Subject: Walk-behind lifter for glass panes

We sell and hire out site machines to glazing contractors. Their crews still carry panes by hand or wait for a crane. We want a glazing robot: a self-propelled vacuum lifter that one person on foot drives, and that picks up a pane, carries it to the opening and sets it.

It must carry 575 kg, with the glass up to 0.6 m ahead of the machine's front. It should also place 140 kg at 1.6 m, and 350 kg with the middle of an upright pane 3 m above the floor. Crews work along facades too, so it should hold 300 kg facing either side. Panes start at 0.8 m square. They are taken upright from racks or flat from tables, and some are set overhead. For the last adjustment the pane needs 80 mm of travel sideways and 150 mm in height, without driving.

With a pane it runs on hard, level floors. Empty, it should do 5 km/h and climb a 10% ramp. It must pass an opening 1.0 m wide and 2.0 m high; the crew may take parts off with hand tools for that. Our trailers take 1,300 kg, and we need points to lash it down. It works outdoors in rain and dust. One overnight charge from 230 V should last for ten panes.

The vacuum grip must hold twice the rated load, as EN 13155 asks. A power failure must never drop a pane. If one seal leaks, the rest should still hold the pane with a factor of two.

We expect to take 100 machines a year and can pay about 32,000 euros each, ex works. We assume you have the usual shop of a site-machine builder, with welding, machining, sheet work and painting, and suppliers for castings, forgings, mouldings, gears, hydraulics and electrics.

## Design

**Keeping the rear wheels down**

The pane hangs ahead of the front wheels, so tipping comes first. Legs reaching forward would stand where the sill is, and the machine must drive with its load. I therefore use driven front wheels and a counterweight over a steered rear fork.

With the boom level and drawn in, the glass is 0.99 m ahead of the front axle: 5.64 kN × 0.99 m = 5.6 kNm. Twenty ballast plates, 297 kg centred 1.43 m behind the axle, return 4.2 kNm. The two batteries and the steel blocks under them, 91 kg at 1.13 m, add 1.0 kNm, which is why they stand against the rear wall. The rest of the machine, boom and head included, adds about 2.2 kNm by my estimate. So 765 kg would tip it, a factor of 1.33, still to be tested.

A fixed boom long enough for the 1.6 m reach would, when level, hold the same pane 1.84 m ahead of the axle, or 10.4 kNm. With the same margin that needs about 450 kg more ballast and breaks the trailer limit. So the boom telescopes, and the load chart falls with reach: 575 kg drawn in, 400 kg at 1 m past the bumper, 155 kg at 1.8 m.

To the side, the swung glass stands 386 mm from the middle, or 436 mm with the side shift out. Inner wheels at 361 mm would leave it outside the track, so each side has a second wheel at 562 mm, on a spacer that unbolts. A folding support on each side ends in a roller about 13 mm above the floor. I estimate 6.7 kN on the roller and 470 MPa in the arm. That rules out S355, so the arm is solid 40 mm bar in tempered 42CrMo4.

**The boom**

Pivot and lift cylinder share two 8 mm spine plates that run through the chassis and rise as the column, so the boom's couple closes inside them. The cylinder is weakest at the top, where its lever is only 186 mm. A 63 mm bore at 230 bar gives 71.7 kN, or 13.3 kNm, against 10.6 kNm asked. A 50 mm bore would give 8.4 kNm and fail.

The inner boom is 160 × 80 × 8 tube in a 180 × 100 × 5 outer, with 1,080 mm of stroke. With 400 kg right out, which the chart allows only with the boom raised, pane, head and the boom's own weight make about 9 kNm at the mouth. That is 67 MPa in the plain inner tube, but the pads at either end of the short overlap take 40 to 50 kN. So a 12 mm plate backs the outer boom's floor, a stiffener backs the inner boom's top wall, and the acetal floor pad is held by spigots. I estimate local stresses near 230 MPa, to be tested.

The telescope cylinder lies inside the boom. It pulls 23 kN, and a relief valve limits its push to 31 kN.

**Turning and placing the pane**

Flat tables and overhead panes ask for 180° of tilt. A cylinder with a link loses its lever near the ends of such a swing, so I buy a helical rotary actuator and accept its 45 kg at the boom's tip. The pane asks 5.64 kN × 0.66 m = 3.7 kNm and the head some 0.6 kNm more; the actuator gives 4.8 kNm.

Its flanges carry two crescents of 12 mm plate, joined by two ground rails. On these runs the side shift, 100 mm, with 11 kN from two cylinders in series. On the shift's column runs the fine lift, 200 mm, with 16 kN against about 6.5 kN of pane, cross and swivel. The shift slides in acetal channels between bolted gibs. Each gib has two dowels, one in a round hole and one in a slot 9 mm long, because shoe and gib are drilled apart and two round holes might not meet.

A double hinge swings the cross 90° either way by hand. A worm slewing drive turns it and holds by itself. Its 620 Nm lets a 575 kg pane sit 110 mm off centre (620 / 5,640), so the crew must grip near the middle.

**Holding on to the glass**

Four 360 mm cups, each rated 145 kg in shear at a factor of two, hold 580 kg. They slide along four arms. In the innermost holes, with all sliders the same way round, they span 722 mm. Each cup gives 25 mm on a spring and rocks 4° on a ball, so all four meet the pane.

Opposite cups share a circuit with its own pump, tank and check valve. The grip valves latch, so losing power leaves them as they are. Neither key nor stop buttons cut the vacuum supply, and release takes two buttons at opposite ends of the panel.

**Driving, power and hoses**

The transaxle is bought, with a 1.2 kW motor. Steering is by hand: power steering would add a motor, a sensor and a controller to a price that doesn't need them. The brake acts in two stages. The first, 1,140 N at the tyres, stops a laden machine from 0.5 m/s in under a second. The second, 2,840 N, follows for parking; at once, I estimate, it would lift the rear wheels.

Ten panes at four minutes of pumping, at 160 A and 25.6 V, take 2.7 kWh, and twenty minutes of driving 0.4 kWh. Two 12 V, 150 Ah lead batteries would hold 3.6 kWh, give only 2.9 of it at 80% discharge, and less at high current. I therefore use lithium iron phosphate, two batteries of 12.8 V and 160 Ah. They hold 4.1 kWh and give 350 A for five minutes, where pump and drive motor together take 310 A. Each is 25 kg lighter than lead, so it stands on a 55 mm steel block of 26 kg, and the battery bar clamps both down. The 20 A charger needs about eight hours. Below freezing these batteries take no charge, so in winter the machine must be charged indoors.

Six hoses and a cable loop beside the column, run along the boom's left side, then through an energy chain whose loop travels half the stroke.

**Making a hundred a year**

At this number and price, casting patterns and moulding tools don't pay. The structure is laser-cut S355 plate with sawn tube, welded; holes for the main pins are drilled or reamed in line afterwards, because welding moves them. Straps, chain guard and panel are bent sheet. Pins are ground 42CrMo4. Hood and rear covers are vacuum-formed ABS, which asks for 3° of draft and generous corners but only a simple tool. Cylinders, actuator, slewing drive, cups and controls are bought.

The chassis is built first, then supports, axle and steering, then supply units, batteries and ballast. The boom is assembled apart: the inner boom goes in from the mouth, is lifted there, and the floor pad slides under it. Boom, covers and head follow. The pad is changed the same way, after the top pad is out. Grease nipples serve the pivot and the boom.

**Check against the brief**

- 575 kg at 0.6 m: met on paper, 0.70 m past the lashing eyes; stability to be tested.
- 140 kg at 1.6 m: met by the chart, 155 kg at 1.8 m; to be tested.
- 350 kg at 3 m: met by the chart, 400 kg with the cross's middle at 3.5 m; to be tested.
- 300 kg to either side: 350 kg with that support out; to be tested.
- 0.8 m pane: met, 722 mm.
- Flat and overhead panes: the head faces the floor with the boom at 24° or lower, and the ceiling from 24° up. Missed at full load for panes off a table: they must be held further out to clear the bumper. Even one 0.8 m wide then reads 1.06 m on the chart (0.40 + 0.66), under 400 kg. Could those too heavy for it come upright, from racks?
- Fine movement: met for an upright pane ahead, 100 and 200 mm. Missed sideways with the head swung: the shift then moves the pane only toward the glass line, by 50 mm. There the telescope must creep instead, the boom lift taking out its rise and the tilt squaring the pane. Missed in height overhead too: the fine lift then runs level, and the same three must raise the pane. How finely they creep together is still to be tried.
- 5 km/h: met, 6 km/h. With a pane, on level floors, it is held to 0.5 m/s, and to 0.1 m/s with the telescope out; to be tested.
- 10% ramp: not shown for long ramps. The motor gives 2.36 kN at its peak against about 1.5 kN, but only 0.65 kN lastingly. How long it bears that must be worked out, or a stronger one bought; the front tyres' grip is to be tested.
- Opening: met with outer wheels, spacers and cup arms off, 892 mm wide and about 1.7 m high with the boom level. The outer wheels' M12 × 20 bolts then hold the inner wheels.
- 1,300 kg: met, the pieces add up to about 1,180 kg.
- Lashing points: two eyes on the bumper and two under the ballast shelf; their 8 mm plate and welds have still to be worked out for the straps' pull.
- Rain and dust: met on paper for the exposed controls, the head valve and the sensors, which are bought to IP65 or better; to be tested. The drive motor and its brake hang in the open under the axle plate and have no stated rating: they must be bought to IP54. The power unit, vacuum units and fuse box have none either, and rain enters their bay by the hood's slot: they need a rating or a cover.
- Ten panes a charge: not shown yet, 3.1 kWh against the 3.3 that the batteries give at 80% discharge (4.1 × 0.8). What is left must cover vacuum pumps, controls and losses; if these measure more, the batteries must grow.
- Factor of two on the grip: met by the cups' rating only for a centred pane, with 5 kg to spare. Missed at 110 mm off centre, where one cup bears about 171 kg (575 / 4 + 575 × 0.11 / (4 × 0.58)) against 145. The eight cups below must cure that too, and be tested on wet glass.
- Power failure: the latching valves keep the grip, but the vacuum slowly leaks away. How long the tanks hold 575 kg must be tested against the time to lower it by hand.
- Factor of two after a leak: missed above 290 kg. Two cups hold 575 kg with no reserve, so heavier panes must get eight cups, four to a circuit (4 × 145 = 580 kg if centred; for 110 mm off centre each cup must be rated about 171 kg). Their arms have still to be worked out, and ballast, chart, tilt, rear wheels and trailer weight need new sums. Panes too narrow for eight must stay under 290 kg, or 240 kg at 110 mm off centre. The model has only four cups; the eight must be added before its release.
- Price: not costed; it must be set against the 32,000 euros before release. Plate work, formed covers, hand steering and bought units serve it.

Other points stay open. Steering at a standstill may take 230 N at the grips; if crews find that too much, the tiller must reach further out. The rear wheels, rated 1,100 kg together, may see 1,080 kg, and an uneven floor puts more than half on one. The load on each must be worked out, and stronger wheels bought if it passes 550 kg. A pane held flat puts the boom 0.66 m further out for the same reach, which must be added before reading the chart. Forgetting it could tip the machine, were it not for the valve controller, which keeps the boom to the chart by the lift cylinder's pressure and both cylinders' strokes; to be tested. Welded straight to the boom's 5 mm floor, the cylinder lugs could cause local peaks near 430 MPa at their front, and a crack could drop the boom. An 8 mm plate between lugs and floor therefore carries the load to the side walls. Bending stress falls with the square of the thickness, so I estimate 170 MPa (430 × 25 / 64) in the plate even if the floor bears nothing; to be tested. The lift rod's eye turns 2 mm under the plate, so the lugs' inner welds must stop 20 mm before and behind its pin. The welds still need a yearly look. Weld scatter at the rails can tighten the side shift, so each slide is run through its stroke at assembly.

design.py (build123d, millimetres) builds the pieces and their assembly, and ends with product, the parts list, where each made piece names the folder of its shop programs. Its other words: bodies: what moves as one, the first standing still; joins: how the copies of a body hold; joints: a tree, each at 0 in the pose drawn; stops: copies that meet at the end of a range; loops: pins that close a linkage; couples: gears, screws, belts and cables; rolls: how it runs on the floor; springs: their two ends; cables: drawn only; order: each copy with the way it comes from, and how far; show: about six seconds of the product at work; along: threaded on before the wire is fixed; yearly: how many are made in a year; spec: the ratings, loads, sizes and flows of such a product; drives: what moves each axis; tools: tool points with their payload. Part 1 of 6:

FILE: design.py
"""Walk-behind glazing robot, 575 kg. x runs from the front axle to the rear, -y is the left side, z is up."""

import functools
import math

from build123d import *


def sin(angle):
    return math.sin(math.radians(angle))


def cos(angle):
    return math.cos(math.radians(angle))


def tan(angle):
    return math.tan(math.radians(angle))


def polar(r, angle, centre=(0, 0)):
    return centre[0] + r * cos(angle), centre[1] + r * sin(angle)


def ring_of(count, d, start=0, centre=(0, 0)):
    return [polar(d / 2, start + 360 * k / count, centre) for k in range(count)]


def grid(xs, ys):
    return [(x, y) for x in xs for y in ys]


def both(size):
    return -size, size


# ---------------------------------------------------------------- standards
PITCH = {3: 0.5, 4: 0.7, 5: 0.8, 6: 1, 8: 1.25, 10: 1.5, 12: 1.75, 16: 2, 20: 2.5, 13.16: 1.337}
CLEAR = {3: 3.2, 5: 5.5, 6: 6.6, 8: 9, 10: 11, 12: 13.5, 16: 17.5, 20: 20.5}  # clearance holes
G14 = 13.16  # port thread G1/4
PIN_UNDER, PIN_FLOAT, CUT_PLAY = 0.05, 0.8, 0.3  # a pin is ground under its size and is longer than its stack; a cut hole is larger
PIN_SMALL = 25
PIN_MID = 30
PIN_BIG = 40
PIN_THREAD = 8
PIN_THREAD_DEPTH = 18
CAP_T = 3
KEEPER_T, KEEPER_FLAT, KEEPER_R = 6, 4, 36  # on the far side a keeper holds each loaded pin by a flat, so that it turns only in its bush
SENSOR_THREAD, SENSOR_LONG, SENSOR_GAP = (8, 1), 32, 0.8  # proximity switches
LOCK_PIN, LOCK_HOLE = 12, 12.2
PAD_T, SHIM_T = 4, 0.8  # an acetal pad lies on a shim, which is chosen from 0.5 to 1.5 at assembly to set its play
PAD = PAD_T + SHIM_T

# ---------------------------------------------------------------- wheels and axle
TYRE_D = 450
TYRE_W = 168
RIM_D = 232
RIM_W = 152
BEAD_D = 203
DISC_T = 4
TREAD_PITCHES = 44
AXLE_Z = TYRE_D / 2
INNER_WHEEL_Y, OUTER_WHEEL_Y = 361, 562
WHEEL_PCD, WHEEL_PILOT = 112, 60  # hub face 5 x 112, M12
WHEEL_BOLTS = ring_of(5, WHEEL_PCD, 90)
SPACER_D, SPACER_T, SPACER_TUBE = 152, 12, (70, 8)
SPACER_PILOT = 14  # the tube's turned end goes through the flange and centres the outer wheel
WHEEL_WASHER = (24, 13, 2.5)
SPACER_LONG = OUTER_WHEEL_Y - INNER_WHEEL_Y - DISC_T
AXLE_BOLTS, AXLE_TUBE_END, MOTOR_X = grid(both(38), both(150)), 335, 140
BRAKE_D, BRAKE_STAGE = 130, 27  # two spring stages, one behind the other
AXLE_TUBE_D, HALF_SHAFT_D = 76, 50  # a twin wheel bends its shaft with 85 MPa at the rated load
REAR_D = 260
REAR_W = 110
REAR_RIM_D = 140
REAR_HUB_W = 120
REAR_Y = 117.6

# ---------------------------------------------------------------- chassis
PLATE = 8
NOSE_X, TAIL_X, SKIRT_Y, SKIRT_T = -234, 1530, 258, 6
BUMPER_W = 890
BUMPER_Z = 190
BUMPER_H = 90
BUMPER_T = 8
LASHING_Y, REAR_LASHING_Y = 233, 180  # on the bumper, and under the ballast shelf
FLOOR_T, AXLE_PLATE_T = 5, 12
# Heights of the top faces
FLOOR_Z = 268
REAR_FLOOR_Z = 331
AXLE_PLATE_Z = 330
SHELF_Z = 403
DECK_Z = 818
FRONT_WALL_X, FRONT_WALL_T = 230, 6
MID_WALL_X = 898
MID_WALL_T = 12
REAR_WALL_X = 1310
REAR_WALL_T = 20
BALLAST_X = REAR_WALL_X + REAR_WALL_T
SHELF_T = 20
DECK_END = 1365
SPINE_Y = 40  # the two spine plates rise through the deck as the column
COLUMN_Y = SPINE_Y + PLATE
COLUMN_X, COLUMN_FOOT, COLUMN_KNEE, COLUMN_NECK = 950, (1244, DECK_Z - PLATE), (1155, 960), (1086, 1107)
PIVOT, PIVOT_BOSS_D, PIVOT_SEAT = (1002, 1202), 55, 44  # the holes of the boom's and the lift cylinder's pins are drilled in line after welding
PIVOT_BUSH = (PIN_BIG + 0.03, PIVOT_SEAT - 0.05, 32, 52, 2)  # bronze, bonded in its seat
PIVOT_NIPPLE = 225  # which way the boss's grease nipple looks
PIVOT_BOSS_LONG = 95
DECK_X, DECK_W, REAR_FLOOR_X = 888, 210, MID_WALL_X + MID_WALL_T
SPINE_TOP, SPINE_KNEE = 492, 270  # under the hood
SPINE_WINDOWS = [(x, x + 120) for x in (270, 430, 590)]
SKIRT = [(NOSE_X, BUMPER_Z), (NOSE_X, BUMPER_Z + BUMPER_H), (-60, 322, 200), (470, 329, 900), (871, 375, 900), (1294, SHELF_Z), (TAIL_X, SHELF_Z, 8),
    (TAIL_X, 362, 22), (1240, 306, 900), (871, 260, 900), (250, BUMPER_Z, 600)]
TYPE_PLATE_AT, TYPE_PLATE = (1064, 884), (92, 52, 0.8)

# ---------------------------------------------------------------- covers
HOOD_RIM = BUMPER_Z + BUMPER_H + 1
HOOD_END = 916
HOOD_WALL = 3.3
HOOD_W = 254
HOOD_DRAFT = 3
# Sections square to the ridge: its x and z, lean from upright, length down to the foot, half width and drop of the crown, depth of the crease
HOOD_ROWS = [(-243, 240, 86, 150, 185, 9, 60), (-234, 318, 70, 210, 170, 11, 68), (-207, 384, 55, 230, 152, 13, 76), (-162, 437, 44, 262, 138, 14, 84),
    (-96, 493, 36, 302, 128, 15, 88), (52, 587, 27, 380, 124, 16, 90), (270, 681, 19, 457, 130, 16, 92), (480, 744, 14, 510, 144, 15, 112),
    (700, 789, 9, 547, 162, 13, 144), (950, 812, 2, 564, 177, 10, 172)]
BROW_R, BROW_X, BROW_PROUD = 234, 10, 3  # the eyebrow over each front wheel
CHANNEL_Y = 68
CHANNEL_END = 0.675
CHANNEL_END_LEAN = -12
CHANNEL_BLEND = 10
CHANNEL_DEPTHS = [(0.05, -5), (0.075, 3), (0.1, 11), (0.135, 18), (0.19, 22), (0.27, 25), (0.36, 27), (0.45, 28), (0.54, 29), (0.62, 30), (0.7, 31)]  # fraction of the ridge, depth
HOOD_SLOT_X, HOOD_SLOT_W, HOOD_SLOT_R = 620, DECK_W + 4, 70
COVER_X = (HOOD_END + 2, BALLAST_X - 1)
COVER_RIM = 372
COVER_IN = 106
COVER_CREASE = 655
COVER_EDGE = 172
COVER_WALL = 3.3
COVER_TOPS = [(850, 798), (1120, 796), (1370, 772)]  # x, and the height of the top edge there
SCOOP_X = 1028
SCOOP_LONG = 150
SCOOP_Z = 686
SCOOP_DEPTH = 22
SCOOP_LEAN = 15
STRAP_T = 2
STRAP_R = 4
STRAP_FOOT = COVER_RIM
STRAP_SCREW_Z = (440, 615)
FRONT_STRAP_X, FRONT_STRAP_W, FRONT_STRAP_BENDS = MID_WALL_X + MID_WALL_T / 2, 38, (656, (212, 729), (175, 802), (108, 809))
REAR_STRAP_X, REAR_STRAP_W, REAR_STRAP_BENDS = REAR_WALL_X + REAR_WALL_T / 2, REAR_WALL_T, (656, (209, 724), (172, 782), (108, 789))
BALLAST_T = 20
BALLAST_Y = 2  # the two stacks meet in the middle
BALLAST_W = 262
BALLAST_COUNT = 10
BALLAST_RODS = [(110, 700), (205, 465)]
TIE_ROD = 240

# ---------------------------------------------------------------- steering and tiller
STEER_X, STEM_D, STEM_Z = 1290, 40, (266, 915)
STEM_SEAT_D, STEM_TOP_D, STEM_PITCH = 39.96, 36, 1.5  # f6 in the cones, which slide when they are drawn up; M40 x 1.5 above them
FORK_Y = 178
FORK_T = 10
FORK_Z = 272
FORK_BRIDGE_T = 15
FORK_W = 124
FORK_STRAP_Z, FORK_STRAP_T = 241, 6
# Seat for a taper roller bearing 32008
HOUSING_D = 124
HOUSING_T = 22
HOUSING_PILOT = 72
BEARING = (40, 68, 19, 14.5)
HOUSING_SEAT, HOUSING_BORE = 16, BEARING[1] - 0.03
SHOULDER_BORE, CAGE_ROOM, LIP_BORE = 61, 5, 42  # the cup's shoulder leaves the cage free; behind it a lip keeps the grease in
HOUSING_BOLTS = grid(both(47), both(23))
SHIELD_D, SHIELD_T = 76, 1  # a shield keeps the grease in each bearing
STEM_NUT_D, STEM_NUT_T = 58, 11  # draws both bearings up
BEARING_OUT = HOUSING_T - HOUSING_SEAT + BEARING[2] + SHIELD_T  # from the plate to the back of the shield
STEER_STOP_R, STEER_STOP_T = 85, 10
STEER_STOP_SCREWS = grid([STEER_STOP_T / 2 + 8], both(STEER_STOP_R))
HUB_D = 56
HUB_BORE = STEM_TOP_D + 0.2
HUB_BOLT_Z = 885
COLLAR_D = 50
HUB_Z = DECK_Z + BEARING_OUT + STEM_NUT_T + 2
TILLER_AT = (1490, 900)
TILLER_TUBE = (50, 50, 3, 6)
TILLER_SWING = 75
TILLER_HEEL = 35
TILLER_RISE = 90
CRANK_LONG = 78
CRANK_ANGLE = 40
TILLER_TOP = 120
TILLER_SLEEVE = (18, 2.5)  # the stop bolt clamps a sleeve between the arm's plates
TILLER_STOP = polar((TILLER_TUBE[0] + TILLER_SLEEVE[0]) / 2 / cos(TILLER_SWING / 2), -TILLER_SWING / 2, TILLER_AT)
TILLER_NECK = polar(CRANK_LONG, 90 - CRANK_ANGLE, (TILLER_AT[0], TILLER_AT[1] + TILLER_RISE))
TILLER_WASHER_T = 2.5
# A spring between the arm's plates lifts the tiller upright: 2.5 N m there and 11.6 N m at the low stop, against 1.5 and 9.3 N m of weight
TILLER_SPRING = {"wire": 3, "outer": 24, "active_coils": 25, "free_length": 114}
SPRING_BOLT, SPRING_EYE, SPRING_EYE_T = (1335, 892), (TILLER_AT[0] - 45, TILLER_AT[1] + 32), 5
ARM_TOP_X, ARM_TOP_Z = (1340, 1388), 925
TILLER_SENSOR = polar(62, 90 - TILLER_SWING / 2, TILLER_AT)  # sees the tube from 14 to 61 degrees; outside these the drive stops and the brake closes
TILLER_SEAMS, TILLER_PARTING = (138, 176), -14
TILLER_SOCKET = 40
TILLER_SCREW_X = 33
TILLER_HEAD_H = 232
THROTTLE_AT = (11, 54, 184)
THROTTLE_LONG = 31

# ---------------------------------------------------------------- side supports
SUPPORT_AT = (575, 160, 201)
SUPPORT_TILT = 13
SUPPORT_OUT = -105.5
SUPPORT_FOLD = 95
SUPPORT_BAR = 40  # solid, quenched and tempered, so that the arm bears the machine if its roller rides up
SUPPORT_BORE, SUPPORT_BORE_LONG = 24, 190  # drilled out at the roller's end, where it bends least
SUPPORT_LONG = 653
SUPPORT_TAIL = 90
SUPPORT_HOLE = CLEAR[10]
SUPPORT_GAP = 20.5
SUPPORT_T = 10  # both plates and the ribs
SUPPORT_SLEEVE, SUPPORT_EYE = (22, 5.5), 22.5  # pivot and stop are sleeves, clamped between the plates
SUPPORT_LOCK_R = 60  # a plunger goes through the arm into the top plate, well inside the edge that the arm bears on
SUPPORT_LOCKS = [polar(SUPPORT_LOCK_R, SUPPORT_OUT + angle) for angle in (0, SUPPORT_FOLD)]
PLUNGER_THREAD, PLUNGER_SEAT, PLUNGER_TRAVEL, PLUNGER_REACH = (20, 1), 4, 12, 50
PLUNGER_TAP = [(PLUNGER_THREAD[0], PLUNGER_SEAT + 1), (PLUNGER_THREAD[0] - PLUNGER_THREAD[1], PLUNGER_SEAT + 3)]  # thread and core hole
SUPPORT_SENSOR, SENSOR_WAY = polar(70, SUPPORT_OUT + 180), (594, 0)  # sees the arm's tail when the support is out
SUPPORT_STOP = polar((SUPPORT_BAR + SUPPORT_SLEEVE[0]) / 2 / cos(SUPPORT_FOLD / 2), SUPPORT_OUT + 90 + SUPPORT_FOLD / 2)
SUPPORT_THROAT, SUPPORT_JAW = 100, 10  # how far inboard of the pivot the plates end, and the ribs' lower jaws
SUPPORT_TOP = [(-60, -96, 10), (80, -96, 30), (80, SUPPORT_THROAT), (-60, SUPPORT_THROAT)]
SUPPORT_BOTTOM = [(-60, -42, 15), (42, -42, 42), (42, SUPPORT_JAW, 5), (68, SUPPORT_JAW, 5), (68, SUPPORT_THROAT), (-60, SUPPORT_THROAT)]
SUPPORT_RIB_X = (-36, 50)
ROLLER_D = 80
ROLLER_W = 30
ROLLER_EDGE = 3
STUB_D = 20
STUB_COLLAR = 5
STUB_SEAT, STUB_TIGHT = (25, 50), 0.04  # reamed, and the stub pressed in

# ---------------------------------------------------------------- boom; s along it from the pivot, t square to it
BOOM_ANGLE, BOOM_LOW, BOOM_HIGH = 44, -18, 65
OUTER_TUBE, INNER_TUBE, BOOM_T = (100, 180, 5, 10), (80, 160, 8, 12), 130  # the inner boom is hot finished, EN 10210
STROKE = 1080
OUTER_S, OUTER_BEVEL = (-302, 1024), 14
INNER_S = (OUTER_S[0] + 10 + STROKE, 2230)  # drawn in, the inner boom ends 10 short of the tail
OUTER_TOP, OUTER_BOTTOM = BOOM_T + OUTER_TUBE[1] / 2, BOOM_T - OUTER_TUBE[1] / 2
INNER_TOP = BOOM_T + INNER_TUBE[1] / 2
CHEEK_T = 12
LUG_S = 460
LUG_Y = 20
LUG_T = 15
LUG_PLATE_S = (150, 560)
LIFT_BASE = (832, 330)
LIFT_CLOSED = 775
LIFT_STROKE = 515  # the piston ends its stroke before the boom's tail meets the column
LIFT_CHAMBER = 100
FOOT_BOSS_D, FOOT_BOSS_T = 96, 12
LIFT_EYE = (PIVOT[0] - LUG_S * cos(BOOM_ANGLE), PIVOT[1] + LUG_S * sin(BOOM_ANGLE))
LIFT_LONG = math.dist(LIFT_BASE, LIFT_EYE)
LIFT_LEAN = math.degrees(math.atan2(LIFT_BASE[0] - LIFT_EYE[0], LIFT_EYE[1] - LIFT_BASE[1]))
TELE_S = (-268, 2170)
TELE_CHAMBER = 70
TELE_PISTON = 40
TELE_BARREL, TELE_EYE = 1300, 42
TELE_NOTCH = TELE_EYE + 4  # the inner boom's tail closes over the barrel's eye
TELE_HEAD, TELE_PORTS = (-88, 22, 70), grid([-74], (33, 59))  # the valve's ports stand out through the boom's end
SADDLE_AT, SADDLE_T, SADDLE_GROOVE = 1240, 12, 54  # a saddle bears the barrel's head in the inner boom, so that the rod buckles only at 118 kN
SADDLE_SCREW_Z = 37  # a screw holds the saddle's cap on the barrel
STIFFENER, STIFFENER_BEVEL = (100, 63.8, 10), 25  # welded between the inner boom's side walls, it backs the top wall against the rear pads' 40 kN
DOUBLER_S, DOUBLER_W = (665, 880), 76  # backs the boom's top wall where the rear pads bear at full stroke
# The side and top pads are pegged by the screws nearest the mouth. The other screws close grease holes in the floor pad and over the rear pads' track
PAD_COVER_S, PAD_COVER_LONG = 926, 234
PAD_COVER_T = 12
FLOOR_PAD_S, FLOOR_PAD, FLOOR_PAD_HOLE, FLOOR_PAD_HOLES = PAD_COVER_S + 66, (100, 70), 8.2, grid(both(33), both(25))
FLOOR_BOLTS, FLOOR_PLUGS = ([(s + at, y) for s, y in FLOOR_PAD_HOLES] for at in (FLOOR_PAD_S, 2 * PAD_COVER_S - FLOOR_PAD_S))
# Three spigots, in seats drilled in the boom's floor, hold the floor pad against the inner boom's drag
FLOOR_SEAT_D, FLOOR_SPIGOT_LONG, FLOOR_SPIGOT_LEAD, FLOOR_SPIGOTS = 22, 4, 0.3, grid((-36, -4, 28), [0])
FLOOR_SPIGOT_D, FLOOR_SEATS = FLOOR_SEAT_D - CUT_PLAY, [(FLOOR_PAD_S + s, y) for s, y in FLOOR_SPIGOTS]
SIDE_PAD_AT = (905, BOOM_T)
SIDE_PAD_PEGS, SIDE_PLUGS = ([(s - t * tan(OUTER_BEVEL), t) for s, t in grid(columns, (-56, 0, 56))] for columns in ((0, 87), [-87]))
MOUTH_S, MOUTH_H, MOUTH_T = (800, 1018), 156, 4  # a plate on each side of the mouth
TOP_PAD_S, PAD_HOLES = 930, grid(both(40), [0])
BOOM_NIPPLES = grid((517, 730), [200])
# Two pads on each face of the inner boom's tail sit by their own spigots, so that no steel lies under the face that wears
REAR_PAD, REAR_PAD_S, SPIGOT_D, SPIGOT_LONG, SPIGOTS = (80, 27), INNER_S[0] + 46, 12, 5.3, grid((-6, 30), [0])
SPIGOT_TIGHT = 0.08
LUG_SCREWS = grid((262, 365), [20])
TROUGH_SCREWS, SEAT_SCREWS = [(326, 196), (312, 196), (-139, 275)], [(1905, 271), (1893, 271), (2028, 263), (2068, 208)]
CHAIN_W = 132
CHAIN_H = 36
CHAIN_LINKS = 42
ROLLING_LINKS = (2, 17)  # these roll over as the boom draws in; they are one piece, which travels half of the stroke
CHAIN_FIXED = 345
CHAIN_LOOP = 255
CHAIN_R = 45
CHAIN_TIP = (1905, 305)
TROUGH_Y = 75
TROUGH_T = 5
TROUGH_FLOOR_T = 4
TROUGH_S = (-290, 660)
CHAIN_T = OUTER_TOP + TROUGH_FLOOR_T + CHAIN_H / 2
CHAIN_FIXED_SCREWS, CHAIN_TIP_SCREWS = grid([CHAIN_FIXED - 20], both(58)), grid([CHAIN_TIP[0] - 20], both(58))
GUIDE_AT, GUIDE_T = (-65, 283), 8
GUARD_S = (-48, 660)
GUARD_TOP = 366
GUARD_H = 46
GUARD_T = 2
GUARD_R = 2
GUARD_SCREWS = grid((-20, 40, 270, 330), [338])
SEAT_TOP, SEAT_S, SEAT_FOOT_S = CHAIN_TIP[1] - CHAIN_H / 2, (1860, 2050), (2092, 2160)  # drawn in, the seat reaches back over the outer boom
MANIFOLD, MANIFOLD_LONG, MANIFOLD_SCREWS = 50, 150, grid([0], both(48))
PORTS = [24 * k - 60 for k in range(6)]
VACUUM_PORTS = [(0, 1), (4, 5)]  # in the first and the second manifold; the hoses change their order as they turn into the chain
PORT_RISE = [-6, 14] * 3  # staggered, to leave room for a spanner
ADAPTOR_SEAT, HOSE_END = 9, 50  # from the port's face to the swivel nut, and to the hose
BOOM_MANIFOLD, TIP_MANIFOLD = (528, 132, 112), (2022, 0, SEAT_TOP + MANIFOLD / 2)
HOSE_D = 9
HOSE_CLAMP_S = 80
HOSE_CLAMP_T = 76
TAIL_CLAMP = (-177, 46)
CLAMP_SIZE, CLAMP_GROOVE = (140, 20, 12), (10, 4.4)  # one half; two of them squeeze each hose by 0.2
CLAMP_HOSES = [18 * k - 45 for k in range(6)]  # closer than the ports, so that the tiller passes the clamp at full lock
BRACKET_T = 6

# ---------------------------------------------------------------- boom tip and tilt; e from the tilt axis, square to the actuator's feet, f along them
TILT_AT = (2407, 58)
TIP_ANGLE = 24
HEAD_ANGLE = 48
TILT_RANGE = 180
TIP_PINS = [(-190, 157), (-190, -125)]
TIP_PLATE_T = 10
SLEEVE_D = 40
BRACKET_Y = 95
BRACKET_PLATE_T = 12
BRACKET_LOBE, BRACKET_LOBE_D = (-184, -9), 32
TIP_KEEPER = -25  # which way the keepers of the tip pins point
SLEEVE_LONG = 2 * BRACKET_Y - 0.6
FOOT_E = -112
FOOT_T = 20
FOOT_F = (-150, 188)
FOOT_BOLTS = grid(both(65), both(102))
ACTUATOR_D, ACTUATOR_FLANGE, TILT_BOLTS = 170, 135, ring_of(12, 88, 15)
TILT_SHIM = 1  # chosen from 0.5 to 2 to fill the welded head frame
TILT_DOWEL, TILT_DOWELS = (12, 24), grid([0], both(58))  # reamed through crescent and flange, and painted over

# ---------------------------------------------------------------- head; a forward from the tilt axis, y to the left, b up
CRESCENT_Y = 168
CRESCENT_T = 12
CRESCENT_R = 397
CRESCENT_A = 342
CRESCENT_TIP = 358
CRESCENT_HOLES, CRESCENT_HOLE, CRESCENT_HOLE_R = (23.5, 39.5, 55.5), (72, 44), 352
RAIL_A = 282
RAIL_B = 345
RAIL_W = 92  # over its ground edges
RAIL_TAB = 84
RAIL_T = 20
RAIL_PROUD = 3
UPRIGHT_A, UPRIGHT_TUBE = 315, (70, 30, 3, 5)
UPRIGHT_Y = CRESCENT_Y - UPRIGHT_TUBE[1]
SHOE_B = 310
SHOE_T = 20
SHOE_W = 170
GIB_W = 24
GIB_T = 20
GIB_PLAY = 0.2
GIB_A = [RAIL_A + side * (RAIL_W / 2 + GIB_PLAY + PAD_T + GIB_W / 2) for side in both(1)]
GIB_DOWEL, GIB_DOWEL_Y = (8, 32), 36
GIB_SLOT = (9, 8.05)  # one dowel sets the gib; the other stands in a slot along the rail and only keeps it parallel: length, width
PAD_KEY = (30, 8, 4.5)  # the acetal channel that lines shoe and gibs is keyed into each gib: width, depth, corner
GIB_Y = 62
SHIFT = 100
SHIFT_A = 296
SHIFT_OFF = 22
SHIFT_LONG = 160
JACK_HEAD = 6.4  # a screw in each end of the rod is backed out against its upright
SHIFT_SCREWS = grid([261], both(50))
SHIFT_SENSOR = (14, 72, 12)  # reads the stroke through the barrel's wall
ROD_A = 375
ROD_D = 40
GUIDE_D = 30
GUIDE_BUSH = (30, 34, 16, 42, 2)
GUIDE_ROD_AT, GUIDE_ROD_THREAD, GUIDE_SPIGOT = (GIB_A[1], -GIB_Y), (10, 30), (16, 15)
FINE_LIFT = 200
CARRIAGE_B = -50
BARREL_LONG = 330
CARRIAGE_T = 15
BARREL_SCREWS = ring_of(4, 70, 45, (ROD_A, 0))
# The swivel is a double-acting hinge: a link turns on the carriage's left pin
SWIVEL_A = 392
SWIVEL_Y = 115
SWIVEL_EYE = 26
SWIVEL_BUSH = (20, 23, 21.5, 30, 1.5)
SWIVEL_PLAY = 0.4
LEFT_HINGE, RIGHT_HINGE = (SWIVEL_A, SWIVEL_Y), (SWIVEL_A, -SWIVEL_Y)
SWIVEL_LOCK = 15.9
SWIVEL_LOCK_HOLE = 16
SWIVEL_LOCK_R = 50
SWIVEL_LOCK_GRIP = 38
LEFT_LOCKS = [polar(SWIVEL_LOCK_R, angle, LEFT_HINGE) for angle in (-90, 0)]  # looking ahead, and swung
RIGHT_LOCKS = [polar(SWIVEL_LOCK_R, angle, RIGHT_HINGE) for angle in (90, 0)]
LEFT_SENSOR, RIGHT_SENSOR = (420, 62), (430, -70)  # each sees its hinge closed
LINK_T = 20
LINK_FRONT = 466
LINK_EDGE_ANGLE = -33
LINK_TUBE = (45, 8)
LINK_B = BARREL_LONG / 2 - SWIVEL_BUSH[4] - SWIVEL_PLAY - LINK_T  # inner face of a link plate
KNUCKLE_T = 15
YOKE_A = 437
YOKE_T = 12
YOKE_PIN_THREAD = (16, 24)
STOP_HEAD = 18
KNUCKLE_B = LINK_B - GUIDE_BUSH[4] - SWIVEL_PLAY
LEFT_STOP, RIGHT_STOP = polar(70, LINK_EDGE_ANGLE + 90, LEFT_HINGE), (SWIVEL_A + 60, -SWIVEL_Y - (YOKE_A - SWIVEL_A) - STOP_HEAD / 2)
SLEW_SCREWS = ring_of(6, 140, 30)
WORM_Y = 98
WORM_A = 468
WORM_LONG = 88
SLEW_MOTOR_LONG = 96
STAR_A = 507  # the arms pass 4 in front of the slew motor
STAR_T, STAR_FACE_T = 20, 10  # a core between two faces, welded along every edge into one section 40 deep
STAR_TOP = STAR_A + STAR_T + 2 * STAR_FACE_T
STAR_R, STAR_HUB = 165, 35
STAR_BORE = 44
STUB_W, SOCKET_W = 32, 40  # the faces clear the tubes' round corners; the core fills the tubes' width
STAR_BOLTS, UNION_SCREWS = [polar(37, a) for a in (0, 45, 135, 180, 225, 315)], grid([0], both(34))
ARM_TUBE = (50, 50, 4, 8)  # EN 10219
ARM_R = (60, 705)
ARM_BOLTS = (95, 140)
ARM_HOLES = (251, 540, 575, 610)  # in the first, with all sliders the same way round, the cups are 362 apart and fit a pane of 730 x 730
ARM_A = STAR_TOP + ARM_TUBE[2] - ARM_TUBE[1] / 2
# Two screws in the arm's back keep the slider on. The outer one comes out by hand, so that the slider can be put on either way round
ARM_STOPS, ARM_STOP_HEADS = (212, 682), (10, 24)
KNOB_THREAD, KNOB_PIN, KNOB_HOLE, KNOB_REACH, KNOB_TRAVEL = (16, 1), 10, 10.5, 12, 8
SLIDER_TUBE = (60, 60, 4, 8)
SLIDER_LONG = 64
CUP_BOSS_D = 40
CUP_BOSS_A = (478, 575)  # stops short of the swivel and of the crescents' bolts, which it passes with the cups set in
CUP_SHANK, CUP_COLLAR, STEM_TAP = 25, 28, (10, 20)
CUP_LEDGE, CUP_POCKET, CUP_WASHER = 510, 31, (30, 10.5, 2.5)  # the stem's washer travels in the back of the boss
CUP_TRAVEL, CUP_ROCK = 25, 4  # each cup gives on its spring and rocks on its ball
CUP_SPRING = {"wire": 2.8, "outer": 38, "active_coils": 2.75, "free_length": 56}
CUP_BALL, CUP_THROAT = 38, 30.5
CUP_OFF = SLIDER_TUBE[0] / 2 + CUP_BOSS_D / 2
CUP_D = 360
CUP_A = 663
CUP_RUBBER = 14
CUP_BACK = 14
CUP_FLANGE_D, CUP_FLANGE_T = 90, 16
CUP_SCREWS = grid(both(22), both(22))
CUP_PORT = 102  # the air leaves the cup between two of its rings
CUP_FLANGE_A = CUP_A - CUP_RUBBER - CUP_BACK - CUP_FLANGE_T
CUP_BALL_A, CUP_ELBOW_A = CUP_FLANGE_A + CUP_FLANGE_T - 3, CUP_FLANGE_A - 2
CUPS = [(0, ARM_HOLES[2], 0), (90, ARM_HOLES[3], 180), (180, ARM_HOLES[2], 180), (270, ARM_HOLES[1], 180)]  # arm, hole that the slider is set to, which way round it is put on
HEAD_VALVE_AT = (284, 70)
HEAD_VALVE_SCREWS = grid([0], both(50))
INCLINOMETER_AT = (282, -110)
INCLINOMETER_SCREWS = grid(both(28), [0])

# ---------------------------------------------------------------- under the covers
# The batteries stand against the rear wall, where they add to the ballast; the lighter units are under the hood.
BATTERY, BATTERY_PLAY = (345, 172, 280), 3  # with the steel block under it, which makes up for the weight that lithium saves
BATTERY_BLOCK_T = 55
BATTERY_AT = (REAR_WALL_X - BATTERY_PLAY - BATTERY[0] / 2, COLUMN_Y + BATTERY_PLAY + BATTERY[1] / 2)
BATTERY_POSTS, POST_H = grid([35 - BATTERY[0] / 2], both(50)), 16
BATTERY_PAD, BATTERY_PADS, BATTERY_SQUEEZE = (30, 100, 4), both(95), 0.7
BATTERY_BAR_Z = REAR_FLOOR_Z + BATTERY[2] + BATTERY_PAD[2] - BATTERY_SQUEEZE
BATTERY_ROD, BATTERY_RODS = 315, grid([938], both(BATTERY_AT[1]))
CONTROLLER_AT, CHARGER_AT, BOX_SCREWS = (145, -150), (145, 150), grid(both(68), both(75))
MOTOR_WAY, BRAKE_WAY = (36, -92), (20, -212)  # cable holes in the axle plate
VALVE_AT, VALVE_SCREWS = (828, -155), grid(both(45), both(82))
VALVE_ROWS, VALVE_PORTS = (-54, -18, 18, 54), (-2, 18, 38)
CONTACTOR_AT, PUMP_CONTACTOR_AT = (830, 210), (830, 146)
CONTACTOR_SCREWS = grid(both(42), [0])
FUSE_AT = (830, 92)
FUSE_SCREWS = grid(both(48), [0])
LOGIC_AT, LOGIC_Z, LOGIC_SCREWS = (495, 0), SPINE_TOP + 6, grid(both(85), both(22))
SLOPE_SENSOR_AT = (330, 150)
POWER_AT, POWER_SCREWS = (605, 150), grid(both(150), both(28))
PUMP_AT = (POWER_AT[0] + 40, POWER_AT[1] - 5)
TANKS_AT, TANK_SCREWS = [(694, -172), (564, -172)], [(-52, -52), (52, 52)]
TANK_H, TANK_HEAD = 284, (104, 44, 30)
# On each tank's head, with diameter and height. The guard switch and the gauge's port lie on the cups' side of the valve
TANK_PORTS = {"pump": (-42, 0, 12, 14), "valve": (-16, 0, 28, 36), "guard": (14, 0, 22, 26), "cups": (40, 10, 12, 14), "gauge": (40, -12, 8, 10)}
PUMPS_AT, PUMP_SCREWS = [(436, -114), (436, -200)], grid(both(54), [0])
BOARD_AT = (1218, 722)
BOARD = (160, 100, 1.6)
BOARD_SCREWS = grid(both(75), both(45)) + grid([0], both(28))
STANDOFF = 10
TERMINALS = {"supply": (-58, 42), "button 1": (-40, 42), "button 2": (-25, 42), "button 3": (-10, 42), "lamps": (9, 42), "controller": (37, 42),
    "tank 1": (-55, -42), "pump 1": (-34, -42), "guard 1": (-15, -42), "tank 2": (12, -42), "pump 2": (33, -42), "guard 2": (52, -42)}
PANEL_AT = (1054, 899)
PANEL = (192, 116, 82)
PANEL_T = 2
PANEL_R = 2
PANEL_HOLE = 22.3
PANEL_WAY = 40
PANEL_HOLES, PANEL_SCREWS = [*grid((-70, -26, 26, 70), both(32)), (0, 0)], grid([0], both(42))
RELEASE_DEEP = 45  # the two release buttons look away from each other, from the panel's ends
GASKET_T, GASKET_W, GASKET_SQUEEZE = 2, 8, 0.3
PANEL_OUT = PANEL[2] + GASKET_T - GASKET_SQUEEZE
INLET_AT, EARTH_AT, EARTH_WASHER = (1190, 77), (1150, 755), (11, 6.4, 0.7)  # mains comes in through the deck, apart from the controls
ISOLATOR_AT, ISOLATOR_DEEP, ISOLATOR_STUDS = (1246, 78), 50, grid(both(13), [0])
PENDANT, PENDANT_AT = (90, 200, 50), (1420, 545)
MOTOR_WAY_D, CABLE_WAY_D, COLUMN_WAY = 44, 20, 82


# ---------------------------------------------------------------- frames
def side(y):
    """A plate drawn in x and z, with its lower face at y and its thickness toward -y."""
    return Pos(0, y, 0) * Rot(90, 0, 0)


def pair(inner, thick):
    return [side(-inner), side(inner + thick)]


def across(x):
    """A plate drawn in y and z, with its thickness toward +x."""
    return Plane.YZ.offset(x).location


def halves(x, thick):
    return [Pos(x + thick, 0, 0) * Rot(0, 0, 180) * across(0), across(x)]


def on(point, way):
    """At a point, with z along the way."""
    return Plane(point, z_dir=way).location


def ends(long):
    return [Pos(0, 0, long / 2), Rot(180, 0, 0) * Pos(0, 0, long / 2)]


def shifted(spots, *centres):
    return [(x + c[0], y + c[1]) for c in centres for x, y in spots]


def spots_at(spots, z, over=False):
    return [Pos(x, y, z) * Rot(180 * over, 0, 0) for x, y in spots]


UP, DOWN = (Align.CENTER, Align.CENTER, Align.MIN), (Align.CENTER, Align.CENTER, Align.MAX)
X, Y, Z = Vector(1, 0, 0), Vector(0, 1, 0), Vector(0, 0, 1)
WORLD = Location()
WHEEL_SIDES = [Pos(0, 0, AXLE_Z) * Rot(90, 0, 0), Pos(0, 0, AXLE_Z) * Rot(0, 0, 180) * Rot(90, 0, 0)]
BOOM = Pos(PIVOT[0], 0, PIVOT[1]) * Rot(0, BOOM_ANGLE, 0) * Rot(0, 0, 180)
TIP = BOOM * Pos(TILT_AT[0], 0, TILT_AT[1]) * Rot(0, TIP_ANGLE, 0)
HEAD = BOOM * Pos(TILT_AT[0], 0, TILT_AT[1]) * Rot(0, HEAD_ANGLE, 0)
CARRIAGE = HEAD * Pos(0, 0, CARRIAGE_B)
CROSS = CARRIAGE * across(0)
SLIDERS = [CROSS * Rot(0, 0, arm) * Pos(r, 0, 0) * Rot(0, 0, turn) for arm, r, turn in CUPS]
CUP_AXES = [slider * Pos(0, CUP_OFF, 0) for slider in SLIDERS]
LIFT = Pos(LIFT_BASE[0], 0, LIFT_BASE[1]) * Rot(0, -90 - LIFT_LEAN, 0)
TELE = BOOM * Pos(TELE_S[0], 0, BOOM_T)
SUPPORTS = [Pos(SUPPORT_AT[0], s * SUPPORT_AT[1], SUPPORT_AT[2]) * Rot(-s * SUPPORT_TILT, 0, 0) for s in both(1)]
SUPPORT_FLAT = [SUPPORTS[0], SUPPORTS[1] * Rot(180, 0, 0)]  # y points inboard on both sides
SUPPORT_ARMS = [frame * Rot(0, 0, SUPPORT_OUT) * Rot(180 * k, 0, 0) for k, frame in enumerate(SUPPORT_FLAT)]
SUPPORT_ENDS = [frame * across(SUPPORT_LONG) for frame in SUPPORT_ARMS]
HOUSINGS = [Pos(STEER_X, 0, REAR_FLOOR_Z - PLATE) * Rot(180, 0, 0), Pos(STEER_X, 0, DECK_Z)]
TILLER_HEAD = Pos(TILLER_NECK[0], 0, TILLER_NECK[1] + TILLER_TOP - TILLER_SOCKET)
PANEL_FACE = Pos(PANEL_AT[0], COLUMN_Y + PANEL_OUT, PANEL_AT[1]) * Rot(-90, 0, 0)
PANEL_ENDS = [on((s * PANEL[0] / 2, 0, -RELEASE_DEEP), s * X) for s in both(1)]
BOARD_SEAT = Pos(BOARD_AT[0], -COLUMN_Y, BOARD_AT[1]) * Rot(90, 0, 0)
TIP_HOLES = [(TILT_AT[0] + e * cos(TIP_ANGLE) + f * sin(TIP_ANGLE), TILT_AT[1] - e * sin(TIP_ANGLE) + f * cos(TIP_ANGLE)) for e, f in TIP_PINS]
REAR_PADS = [Pos(REAR_PAD_S - face.position.Z * tan(OUTER_BEVEL), 0, BOOM_T) * face for turn, k, y in ((0, 1, 14.5), (180, 1, 14.5), (90, 0, 49), (-90, 0, 49))
    for s in both(1) for face in [Rot(turn, 0, 0) * Pos(0, s * y, INNER_TUBE[k] / 2)]]


# ---------------------------------------------------------------- common shapes
def outline(points):
    """A polygon; a third number rounds that corner, as far as its two sides leave room."""
    corners = [Vector(*p[:2]) for p in points]
    sides = [b - a for a, b in zip(corners, corners[1:] + corners[:1])]
    turns = [sides[k - 1].get_angle(way) for k, way in enumerate(sides)]
    backs = [p[2] * tan(turn / 2) if len(p) == 3 else 0 for p, turn in zip(points, turns)]
    room = [min(1, way.length / (a + b or 1e-9)) for way, a, b in zip(sides, backs, backs[1:] + backs[:1])]
    backs = [back * min(room[k - 1], room[k]) for k, back in enumerate(backs)]
    edges = []
    for k, corner in enumerate(corners):
        before, after = sides[k - 1].normalized(), sides[k].normalized()
        start, end = corners[k - 1] + before * backs[k - 1], corner - before * backs[k]
        if (end - start).length > 1e-6:
            edges.append(Edge.make_line(start, end))
        if backs[k] > 1e-6:
            edges.append(Edge.make_tangent_arc(end, before, corner + after * backs[k]))
    with BuildSketch() as shape:
        add(Face(Wire(edges)))
    return shape.sketch


def oblong(xs, ys, r=0):
    return outline([(x, y, r)[: 3 if r else 2] for x, y in ((xs[0], ys[0]), (xs[1], ys[0]), (xs[1], ys[1]), (xs[0], ys[1]))])


def disc(d):
    with BuildSketch() as shape:
        Circle(d / 2)
    return shape.sketch


def mirrored(points):
    """A half outline and its image in the x axis."""
    return points + [(p[0], -p[1], *p[2:]) for p in reversed(points) if p[1]]


def plate(shape, thick, *holes, windows=(), cuts=()):
    """A flat piece: its outline less windows and holes (diameter, places), extruded; cuts are drilled afterwards."""
    with BuildPart() as piece:
        with BuildSketch():
            add(shape)
            for window in windows:
                add(window, mode=Mode.SUBTRACT)
            for d, spots in holes:
                with Locations(*spots):
                    Circle(d / 2, mode=Mode.SUBTRACT)
        extrude(amount=thick, dir=Z)
        if cuts:
            add(list(cuts), mode=Mode.SUBTRACT)
    return piece.part


def drilled(d, depth):
    with BuildPart() as hole:
        Cylinder(d / 2, depth, align=DOWN)
    return hole.part


def tapped(d, depth):
    """A blind tapped hole below z = 0, with the core hole under it."""
    with BuildPart() as hole:
        Cylinder(d / 2, depth, align=DOWN)
        Cylinder(round(d - PITCH[d], 1) / 2, depth + 3 * PITCH[d], align=DOWN)
    return hole.part


def turned(profile):
    """A round piece from its half section, radius and z."""
    with BuildPart() as piece:
        with BuildSketch(Plane.XZ):
            add(outline(profile))
        revolve(axis=Axis.Z)
    return piece.part


def less(piece, cuts):
    with BuildPart() as rest:
        add(piece)
        add(list(cuts), mode=Mode.SUBTRACT)
    return rest.part


def box_tube(section, span, bevels=(0, 0), cuts=()):
    """Rectangular tube along x: width, height, wall and corner; its ends lean by the bevels."""
    w, h, wall, r = section
    with BuildPart() as tube:
        with BuildSketch(Plane.YZ.offset(span[0] - h)):
            RectangleRounded(w, h, r)
            RectangleRounded(w - 2 * wall, h - 2 * wall, r - wall, mode=Mode.SUBTRACT)
        extrude(amount=span[1] - span[0] + 2 * h)
        for x, bevel, keep in zip(span, bevels, (Keep.TOP, Keep.BOTTOM)):
            split(bisect_by=Plane((x, 0, 0), z_dir=(cos(bevel), 0, -sin(bevel))), keep=keep)
        if cuts:
            add(list(cuts), mode=Mode.SUBTRACT)
    return tube.part


def round_tube(d, wall, long):
    return plate(disc(d), long, (d - 2 * wall, [(0, 0)]))


def bent_strip(points, thick, r, wide, cuts=()):
    """A strip along z, bent along the points, which turn left and lie on its inner face."""
    ways = [(Vector(*b) - Vector(*a)).normalized() for a, b in zip(points, points[1:])]
    outs = [Vector(w.Y, -w.X) for w in ways]
    outer = [Vector(*p) + (a + b) * (thick / (1 + a.dot(b))) for p, a, b in zip(points, outs[:1] + outs, outs + outs[-1:])]
    with BuildPart() as strip:
        extrude(outline([points[0], *[(*p, r) for p in points[1:-1]], points[-1], tuple(outer[-1])[:2], *[(p.X, p.Y, r + thick) for p in outer[-2:0:-1]],
            tuple(outer[0])[:2]]), wide / 2, both=True)
        if cuts:
            add(list(cuts), mode=Mode.SUBTRACT)
    return strip.part


def bush_profile(d, bore, long, edge=1):
    return [(bore / 2 + edge / 2, 0), (d / 2 - edge, 0), (d / 2, edge), (d / 2, long - edge), (d / 2 - edge, long), (bore / 2 + edge / 2, long),
        (bore / 2, long - edge / 2), (bore / 2, edge / 2)]


# ---------------------------------------------------------------- standard parts
KEY = {3: 2.5, 5: 4, 6: 5, 8: 6, 10: 8, 12: 10, 16: 14}
FLATS = {6: 10, 8: 13, 10: 16, 12: 18, 20: 30}


def headed(profile, d, long, key, top):
    with BuildPart() as screw:
        add(turned([(0, -long), (d / 2 - 0.5, -long), (d / 2, 0.5 - long), *profile, (0, top)]))
        with BuildSketch(Plane.XY.offset(top)):
            RegularPolygon(key / 2, 6, major_radius=False)
        extrude(amount=-0.45 * d, mode=Mode.SUBTRACT)
    return screw.part


@functools.cache
def make_cap_screw(d, long):
    r = {3: 5.5, 5: 8.5, 6: 10, 8: 13, 10: 16, 12: 18, 16: 24}[d] / 2
    return headed([(d / 2, 0), (r, 0), (r, 0.9 * d), (r - 0.1 * d, d)], d, long, KEY[d], d)

@functools.cache
def make_button_screw(d, long):
    r = max(0.875 * d, 4.75)
    return headed([(d / 2, 0), (r, 0), (r, 0.1 * d), (0.7 * r, 0.42 * d), (0.45 * r, 0.55 * d)], d, long, {5: 3, 6: 4, 8: 5, 10: 6}[d], 0.55 * d)


@functools.cache
def make_sunk_screw(d, long):
    return headed([(d / 2, -0.62 * d), (1.12 * d, 0)], d, long, {5: 3, 8: 5}[d], 0)


@functools.cache
def make_hex_bolt(d, long):
    with BuildPart() as bolt:
        with BuildSketch():
            RegularPolygon(FLATS[d] / 2, 6, major_radius=False)
        extrude(amount={6: 4, 8: 5.3, 10: 6.4, 12: 7.5}[d])
        Cylinder(d / 2, long, align=DOWN)
        chamfer(bolt.edges().sort_by(Axis.Z)[0], 0.6)
    return bolt.part


@functools.cache
def make_lock_nut(d):
    with BuildPart() as nut:
        with BuildSketch():
            RegularPolygon(FLATS[d] / 2, 6, major_radius=False)
        extrude(amount=0.9 * d)
        Cylinder(0.47 * FLATS[d], 1.2 * d, align=UP)
        Hole(d / 2)
    return nut.part


def make_thumb_screw():
    """DIN 653, M6 x 10; the knurl is left off"""
    r = ARM_STOP_HEADS[1] / 2
    return turned([(0, -10), (2.5, -10), (3, -9.5), (3, 0), (r - 0.5, 0), (r, 0.5), (r, 4.5), (r - 0.5, 5), (0, 5)])


def make_battery_rod():
    return drilled(8, BATTERY_ROD)


def make_tie_rod():
    return drilled(12, TIE_ROD)


def make_tie_washer():
    return round_tube(37, 12, 3)


def washer(d, bore, thick):
    return round_tube(d, (d - bore) / 2, thick)


def make_screw_plug():
    return headed([(4, 0), (6, 0), (6, 3)], 8, 8, 4, 3)


def make_dowel(d, long):
    return turned([(0, 0), (0.4 * d, 0), (d / 2, 0.1 * d), (d / 2, long - 0.1 * d), (0.4 * d, long), (0, long)])


def hexagon(flats, high, bore):
    with BuildPart() as part:
        with BuildSketch():
            RegularPolygon(flats / 2, 6, major_radius=False)
            if bore:
                Circle(bore / 2, mode=Mode.SUBTRACT)
        extrude(amount=high)
    return part.part


@functools.cache
def make_grease_nipple():
    """DIN 71412 A, M6."""
    with BuildPart() as nipple:
        Cylinder(3, 5.5, align=DOWN)
        chamfer(nipple.edges().group_by(Axis.Z)[0], 0.6)
        with BuildSketch():
            RegularPolygon(3.5, 6, major_radius=False, rotation=30)
        extrude(amount=3)
        add(turned([(0, 3), (3, 3), (2.45, 4.4), (2.45, 5.8), (3.25, 6.8), (3.25, 7.9), (1.6, 10.5), (1, 10.5), (1, 10), (0, 10)]))
        with Locations((0, 0, 9.6)):
            Sphere(0.9)  # the ball that closes it
        with Locations((0, 0, 3)):
            Cylinder(1.25, 8.5, align=DOWN, mode=Mode.SUBTRACT)
    return nipple.part


def make_sensor():
    """Its sensing face is at z = 0."""
    return turned([(0, 0), (SENSOR_THREAD[0] / 2, 0), (SENSOR_THREAD[0] / 2, SENSOR_LONG), (0, SENSOR_LONG)])


def make_stem_nut():
    with BuildPart() as nut:
        add(turned(bush_profile(STEM_NUT_D, STEM_D, STEM_NUT_T)))
        with PolarLocations(STEM_NUT_D / 2, 4):
            Box(5, 6, 2 * STEM_NUT_T, mode=Mode.SUBTRACT)
    return nut.part


def coil(spring, fitted):
    return round_tube(spring["outer"], spring["wire"], fitted)


def flanged_profile(bore, d, long, flange, wall):
    return [(bore / 2, wall - long), (d / 2 - 0.4, wall - long), (d / 2, wall - long + 1), (d / 2, 0), (flange / 2, 0), (flange / 2, wall), (bore / 2, wall)]


def flanged_bush(*sizes):
    return turned(flanged_profile(*sizes))


def make_bearing_cup():
    bore, d, wide, cup = BEARING
    return turned([(28.2, 0), (d / 2, 0, 1), (d / 2, cup), (31.8, cup)])


def make_bearing_cone():
    bore, d, wide, cup = BEARING
    return turned([(bore / 2, 0), (24, 0), (24, 1), (28.4, 1), (31.75, cup), (31, wide - 2), (26, wide - 2), (26, wide), (bore / 2, wide, 1)])


def make_lock_pin():
    """A detent pin with its pull ring; the sprung ball is drawn pressed in"""
    r, tip = SWIVEL_LOCK / 2, -SWIVEL_LOCK_GRIP - 14
    with BuildPart() as pin:
        add(turned([(0, tip), (r - 2, tip), (r, tip + 3), (r, 0), (11, 0), (11, 3), (5, 3), (5, 14), (0, 14)]))
        with Locations(Pos(0, 0, 24) * Rot(90, 0, 0)):
            Torus(14.85, 1.15)
    return pin.part


def plunger_body(thread, wall, pin, high):
    with BuildPart() as body:
        add(hexagon(thread[0] + 4, high, 0))
        Cylinder(thread[0] / 2, wall, align=DOWN)
        Hole(pin / 2 + 0.03)
    return body.part


def plunger(pin, reach, high, *knob):
    return turned([(0, -reach), (pin / 2 - 1, -reach), (pin / 2, 1 - reach), (pin / 2, high), *knob, (0, knob[-1][1])])


def make_plunger_body():
    return plunger_body(PLUNGER_THREAD, PLUNGER_SEAT, LOCK_PIN, 16)


def make_plunger():
    return plunger(LOCK_PIN, PLUNGER_REACH, 16, (10, 16), (10, 24, 4), (16.5, 29, 3), (16.5, 40, 7))


def make_knob_body():
    return plunger_body(KNOB_THREAD, SLIDER_TUBE[2], KNOB_PIN, 6)


def make_knob():
    return plunger(KNOB_PIN, KNOB_REACH, 6, (11, 6), (11, 14, 3), (16, 17, 2), (16, 26, 5))


def make_adaptor():
    """A G1/4 stud, and a 24 degree cone for the hose's swivel nut."""
    with BuildPart() as adaptor:
        add(hexagon(19, 7, 0))
        Cylinder(7, ADAPTOR_SEAT + 8, align=UP)
        Cylinder(G14 / 2, 11, align=DOWN)
        Hole(2.5)
    return adaptor.part


def make_fitting():
    """A hose end: swivel nut, neck and crimped ferrule."""
    long = HOSE_END - ADAPTOR_SEAT
    with BuildPart() as fitting:
        add(hexagon(17, 15, 0))
        add(turned([(0, 15), (5, 15), (5, 18), (7, 18), (7, long), (0, long)]))
        Cylinder(7, 8, align=UP, mode=Mode.SUBTRACT)
        Hole(2.5)
    return fitting.part


def make_vacuum_fitting():
    """A hose tail, which no oil hose fits."""
    with BuildPart() as fitting:
        add(hexagon(17, 6, 0))
        add(turned([(0, -9), (G14 / 2, -9), (G14 / 2, 6), (6, 6), (6, HOSE_END / 2), (0, HOSE_END / 2)]))
        Hole(2.5)
    return fitting.part


def make_grommet(d, wall):
    r = d / 2
    return turned([(r - 3, 2, 1.5), (r - 3, -wall - 3), (r - 1, -wall - 3), (r + 1, -wall), (r, -wall), (r, 0), (r + 3, 0), (r + 3, 2, 1)])


def make_standoff():
    with BuildPart() as standoff:
        with BuildSketch():
            RegularPolygon(5.5 / 2, 6, major_radius=False)
        extrude(amount=STANDOFF)
        Cylinder(1.5, 6, align=DOWN)
        with Locations((0, 0, STANDOFF)):
            Hole(1.5, 7)
    return standoff.part


# ---------------------------------------------------------------- pins
# name: diameter, width of the stack that it goes through
PINS = {"Boom pin": (PIN_BIG, OUTER_TUBE[0] + 2 * CHEEK_T + KEEPER_T), "Cylinder foot pin": (PIN_MID, 2 * (COLUMN_Y + FOOT_BOSS_T) + KEEPER_T),
    "Cylinder eye pin": (PIN_MID, 2 * (LUG_Y + LUG_T) + KEEPER_T), "Tip pin": (PIN_SMALL, 2 * (BRACKET_Y + BRACKET_PLATE_T) + KEEPER_T),
    "Telescope pin": (PIN_SMALL, OUTER_TUBE[0]), "Rear axle": (PIN_SMALL, 2 * (FORK_Y + FORK_T)), "Swivel pin": (SWIVEL_BUSH[0], BARREL_LONG + 2 * CARRIAGE_T)}
KEPT_PINS = ("Boom pin", "Cylinder foot pin", "Cylinder eye pin", "Tip pin")


def make_pin(name):
    """A ground pin with a lead-in and a tapped hole at each end, and a flat if it has a keeper."""
    d, long = PINS[name][0] - PIN_UNDER, PINS[name][1] + PIN_FLOAT
    with BuildPart() as pin:
        Cylinder(d / 2, long)
        chamfer(pin.edges().filter_by(GeomType.CIRCLE), 1)
        with Locations(*ends(long)):
            add(tapped(PIN_THREAD, PIN_THREAD_DEPTH), mode=Mode.SUBTRACT)
        if name in KEPT_PINS:
            with Locations((PINS[name][0] / 2, 0, long / 2)):
                Box(2 * KEEPER_FLAT, d, KEEPER_T + PIN_FLOAT, align=DOWN, mode=Mode.SUBTRACT)
    return pin.part


def keeper(d):
    r = d / 2 + 8
    with BuildSketch() as hole:
        Circle(d / 2 + 0.1)
        split(bisect_by=Plane.YZ.offset(d / 2 - KEEPER_FLAT + 0.1), keep=Keep.BOTTOM)
    shape = outline(mirrored([(KEEPER_R + 12, 11, 10), (r / 3, r, r), (-r, r, r - 1)]))
    return plate(shape, KEEPER_T, (CLEAR[8], [(KEEPER_R, 0)]), windows=[hole.sketch])


def make_boom_keeper():
    return keeper(PIN_BIG)


def make_cylinder_keeper():
    return keeper(PIN_MID)


def make_tip_keeper():
    return keeper(PIN_SMALL)


def make_pin_cap():
    return plate(disc(36), CAP_T, (CLEAR[PIN_THREAD], [(0, 0)]))


def make_boom_pin_cap():
    return plate(disc(50), CAP_T, (CLEAR[PIN_THREAD], [(0, 0)]))


# ---------------------------------------------------------------- wheels and axle
def make_tyre():
    """Turf tread: five ribs, cut into staggered blocks."""
    r, w, bead = TYRE_D / 2, TYRE_W / 2, RIM_W / 2 - 5
    half = [(BEAD_D / 2 + 0.1, bead), (RIM_D / 2 + 1, bead), (RIM_D / 2 + 6, w - 5), (165, w + 1, 150), (194, w - 1), (212, w - 7), (r - 5, w - 17), (r - 2, 50),
        (r - 8, 49), (r - 8, 45), (r - 1.5, 44), (r - 0.3, 18), (r - 7, 17), (r - 7, 13), (r, 12)]
    grooves = [(r - 1, 0, 0, 0, 13, 28), *[row for s in both(1) for row in ((r - 1, s * 31, 0, 0.5, 13, 30), (r - 8, s * 73, -s * 28, 0, 19, 52))]]  # radius, z, lean, stagger, depth, length
    return less(turned(mirrored(half)), [Rot(0, 0, (k + stagger + 0.25) * 360 / TREAD_PITCHES) * Pos(at, 0, z) * Rot(0, lean, 0) * Box(deep, 7, long,
        mode=Mode.PRIVATE) for at, z, lean, stagger, deep, long in grooves for k in range(TREAD_PITCHES)])
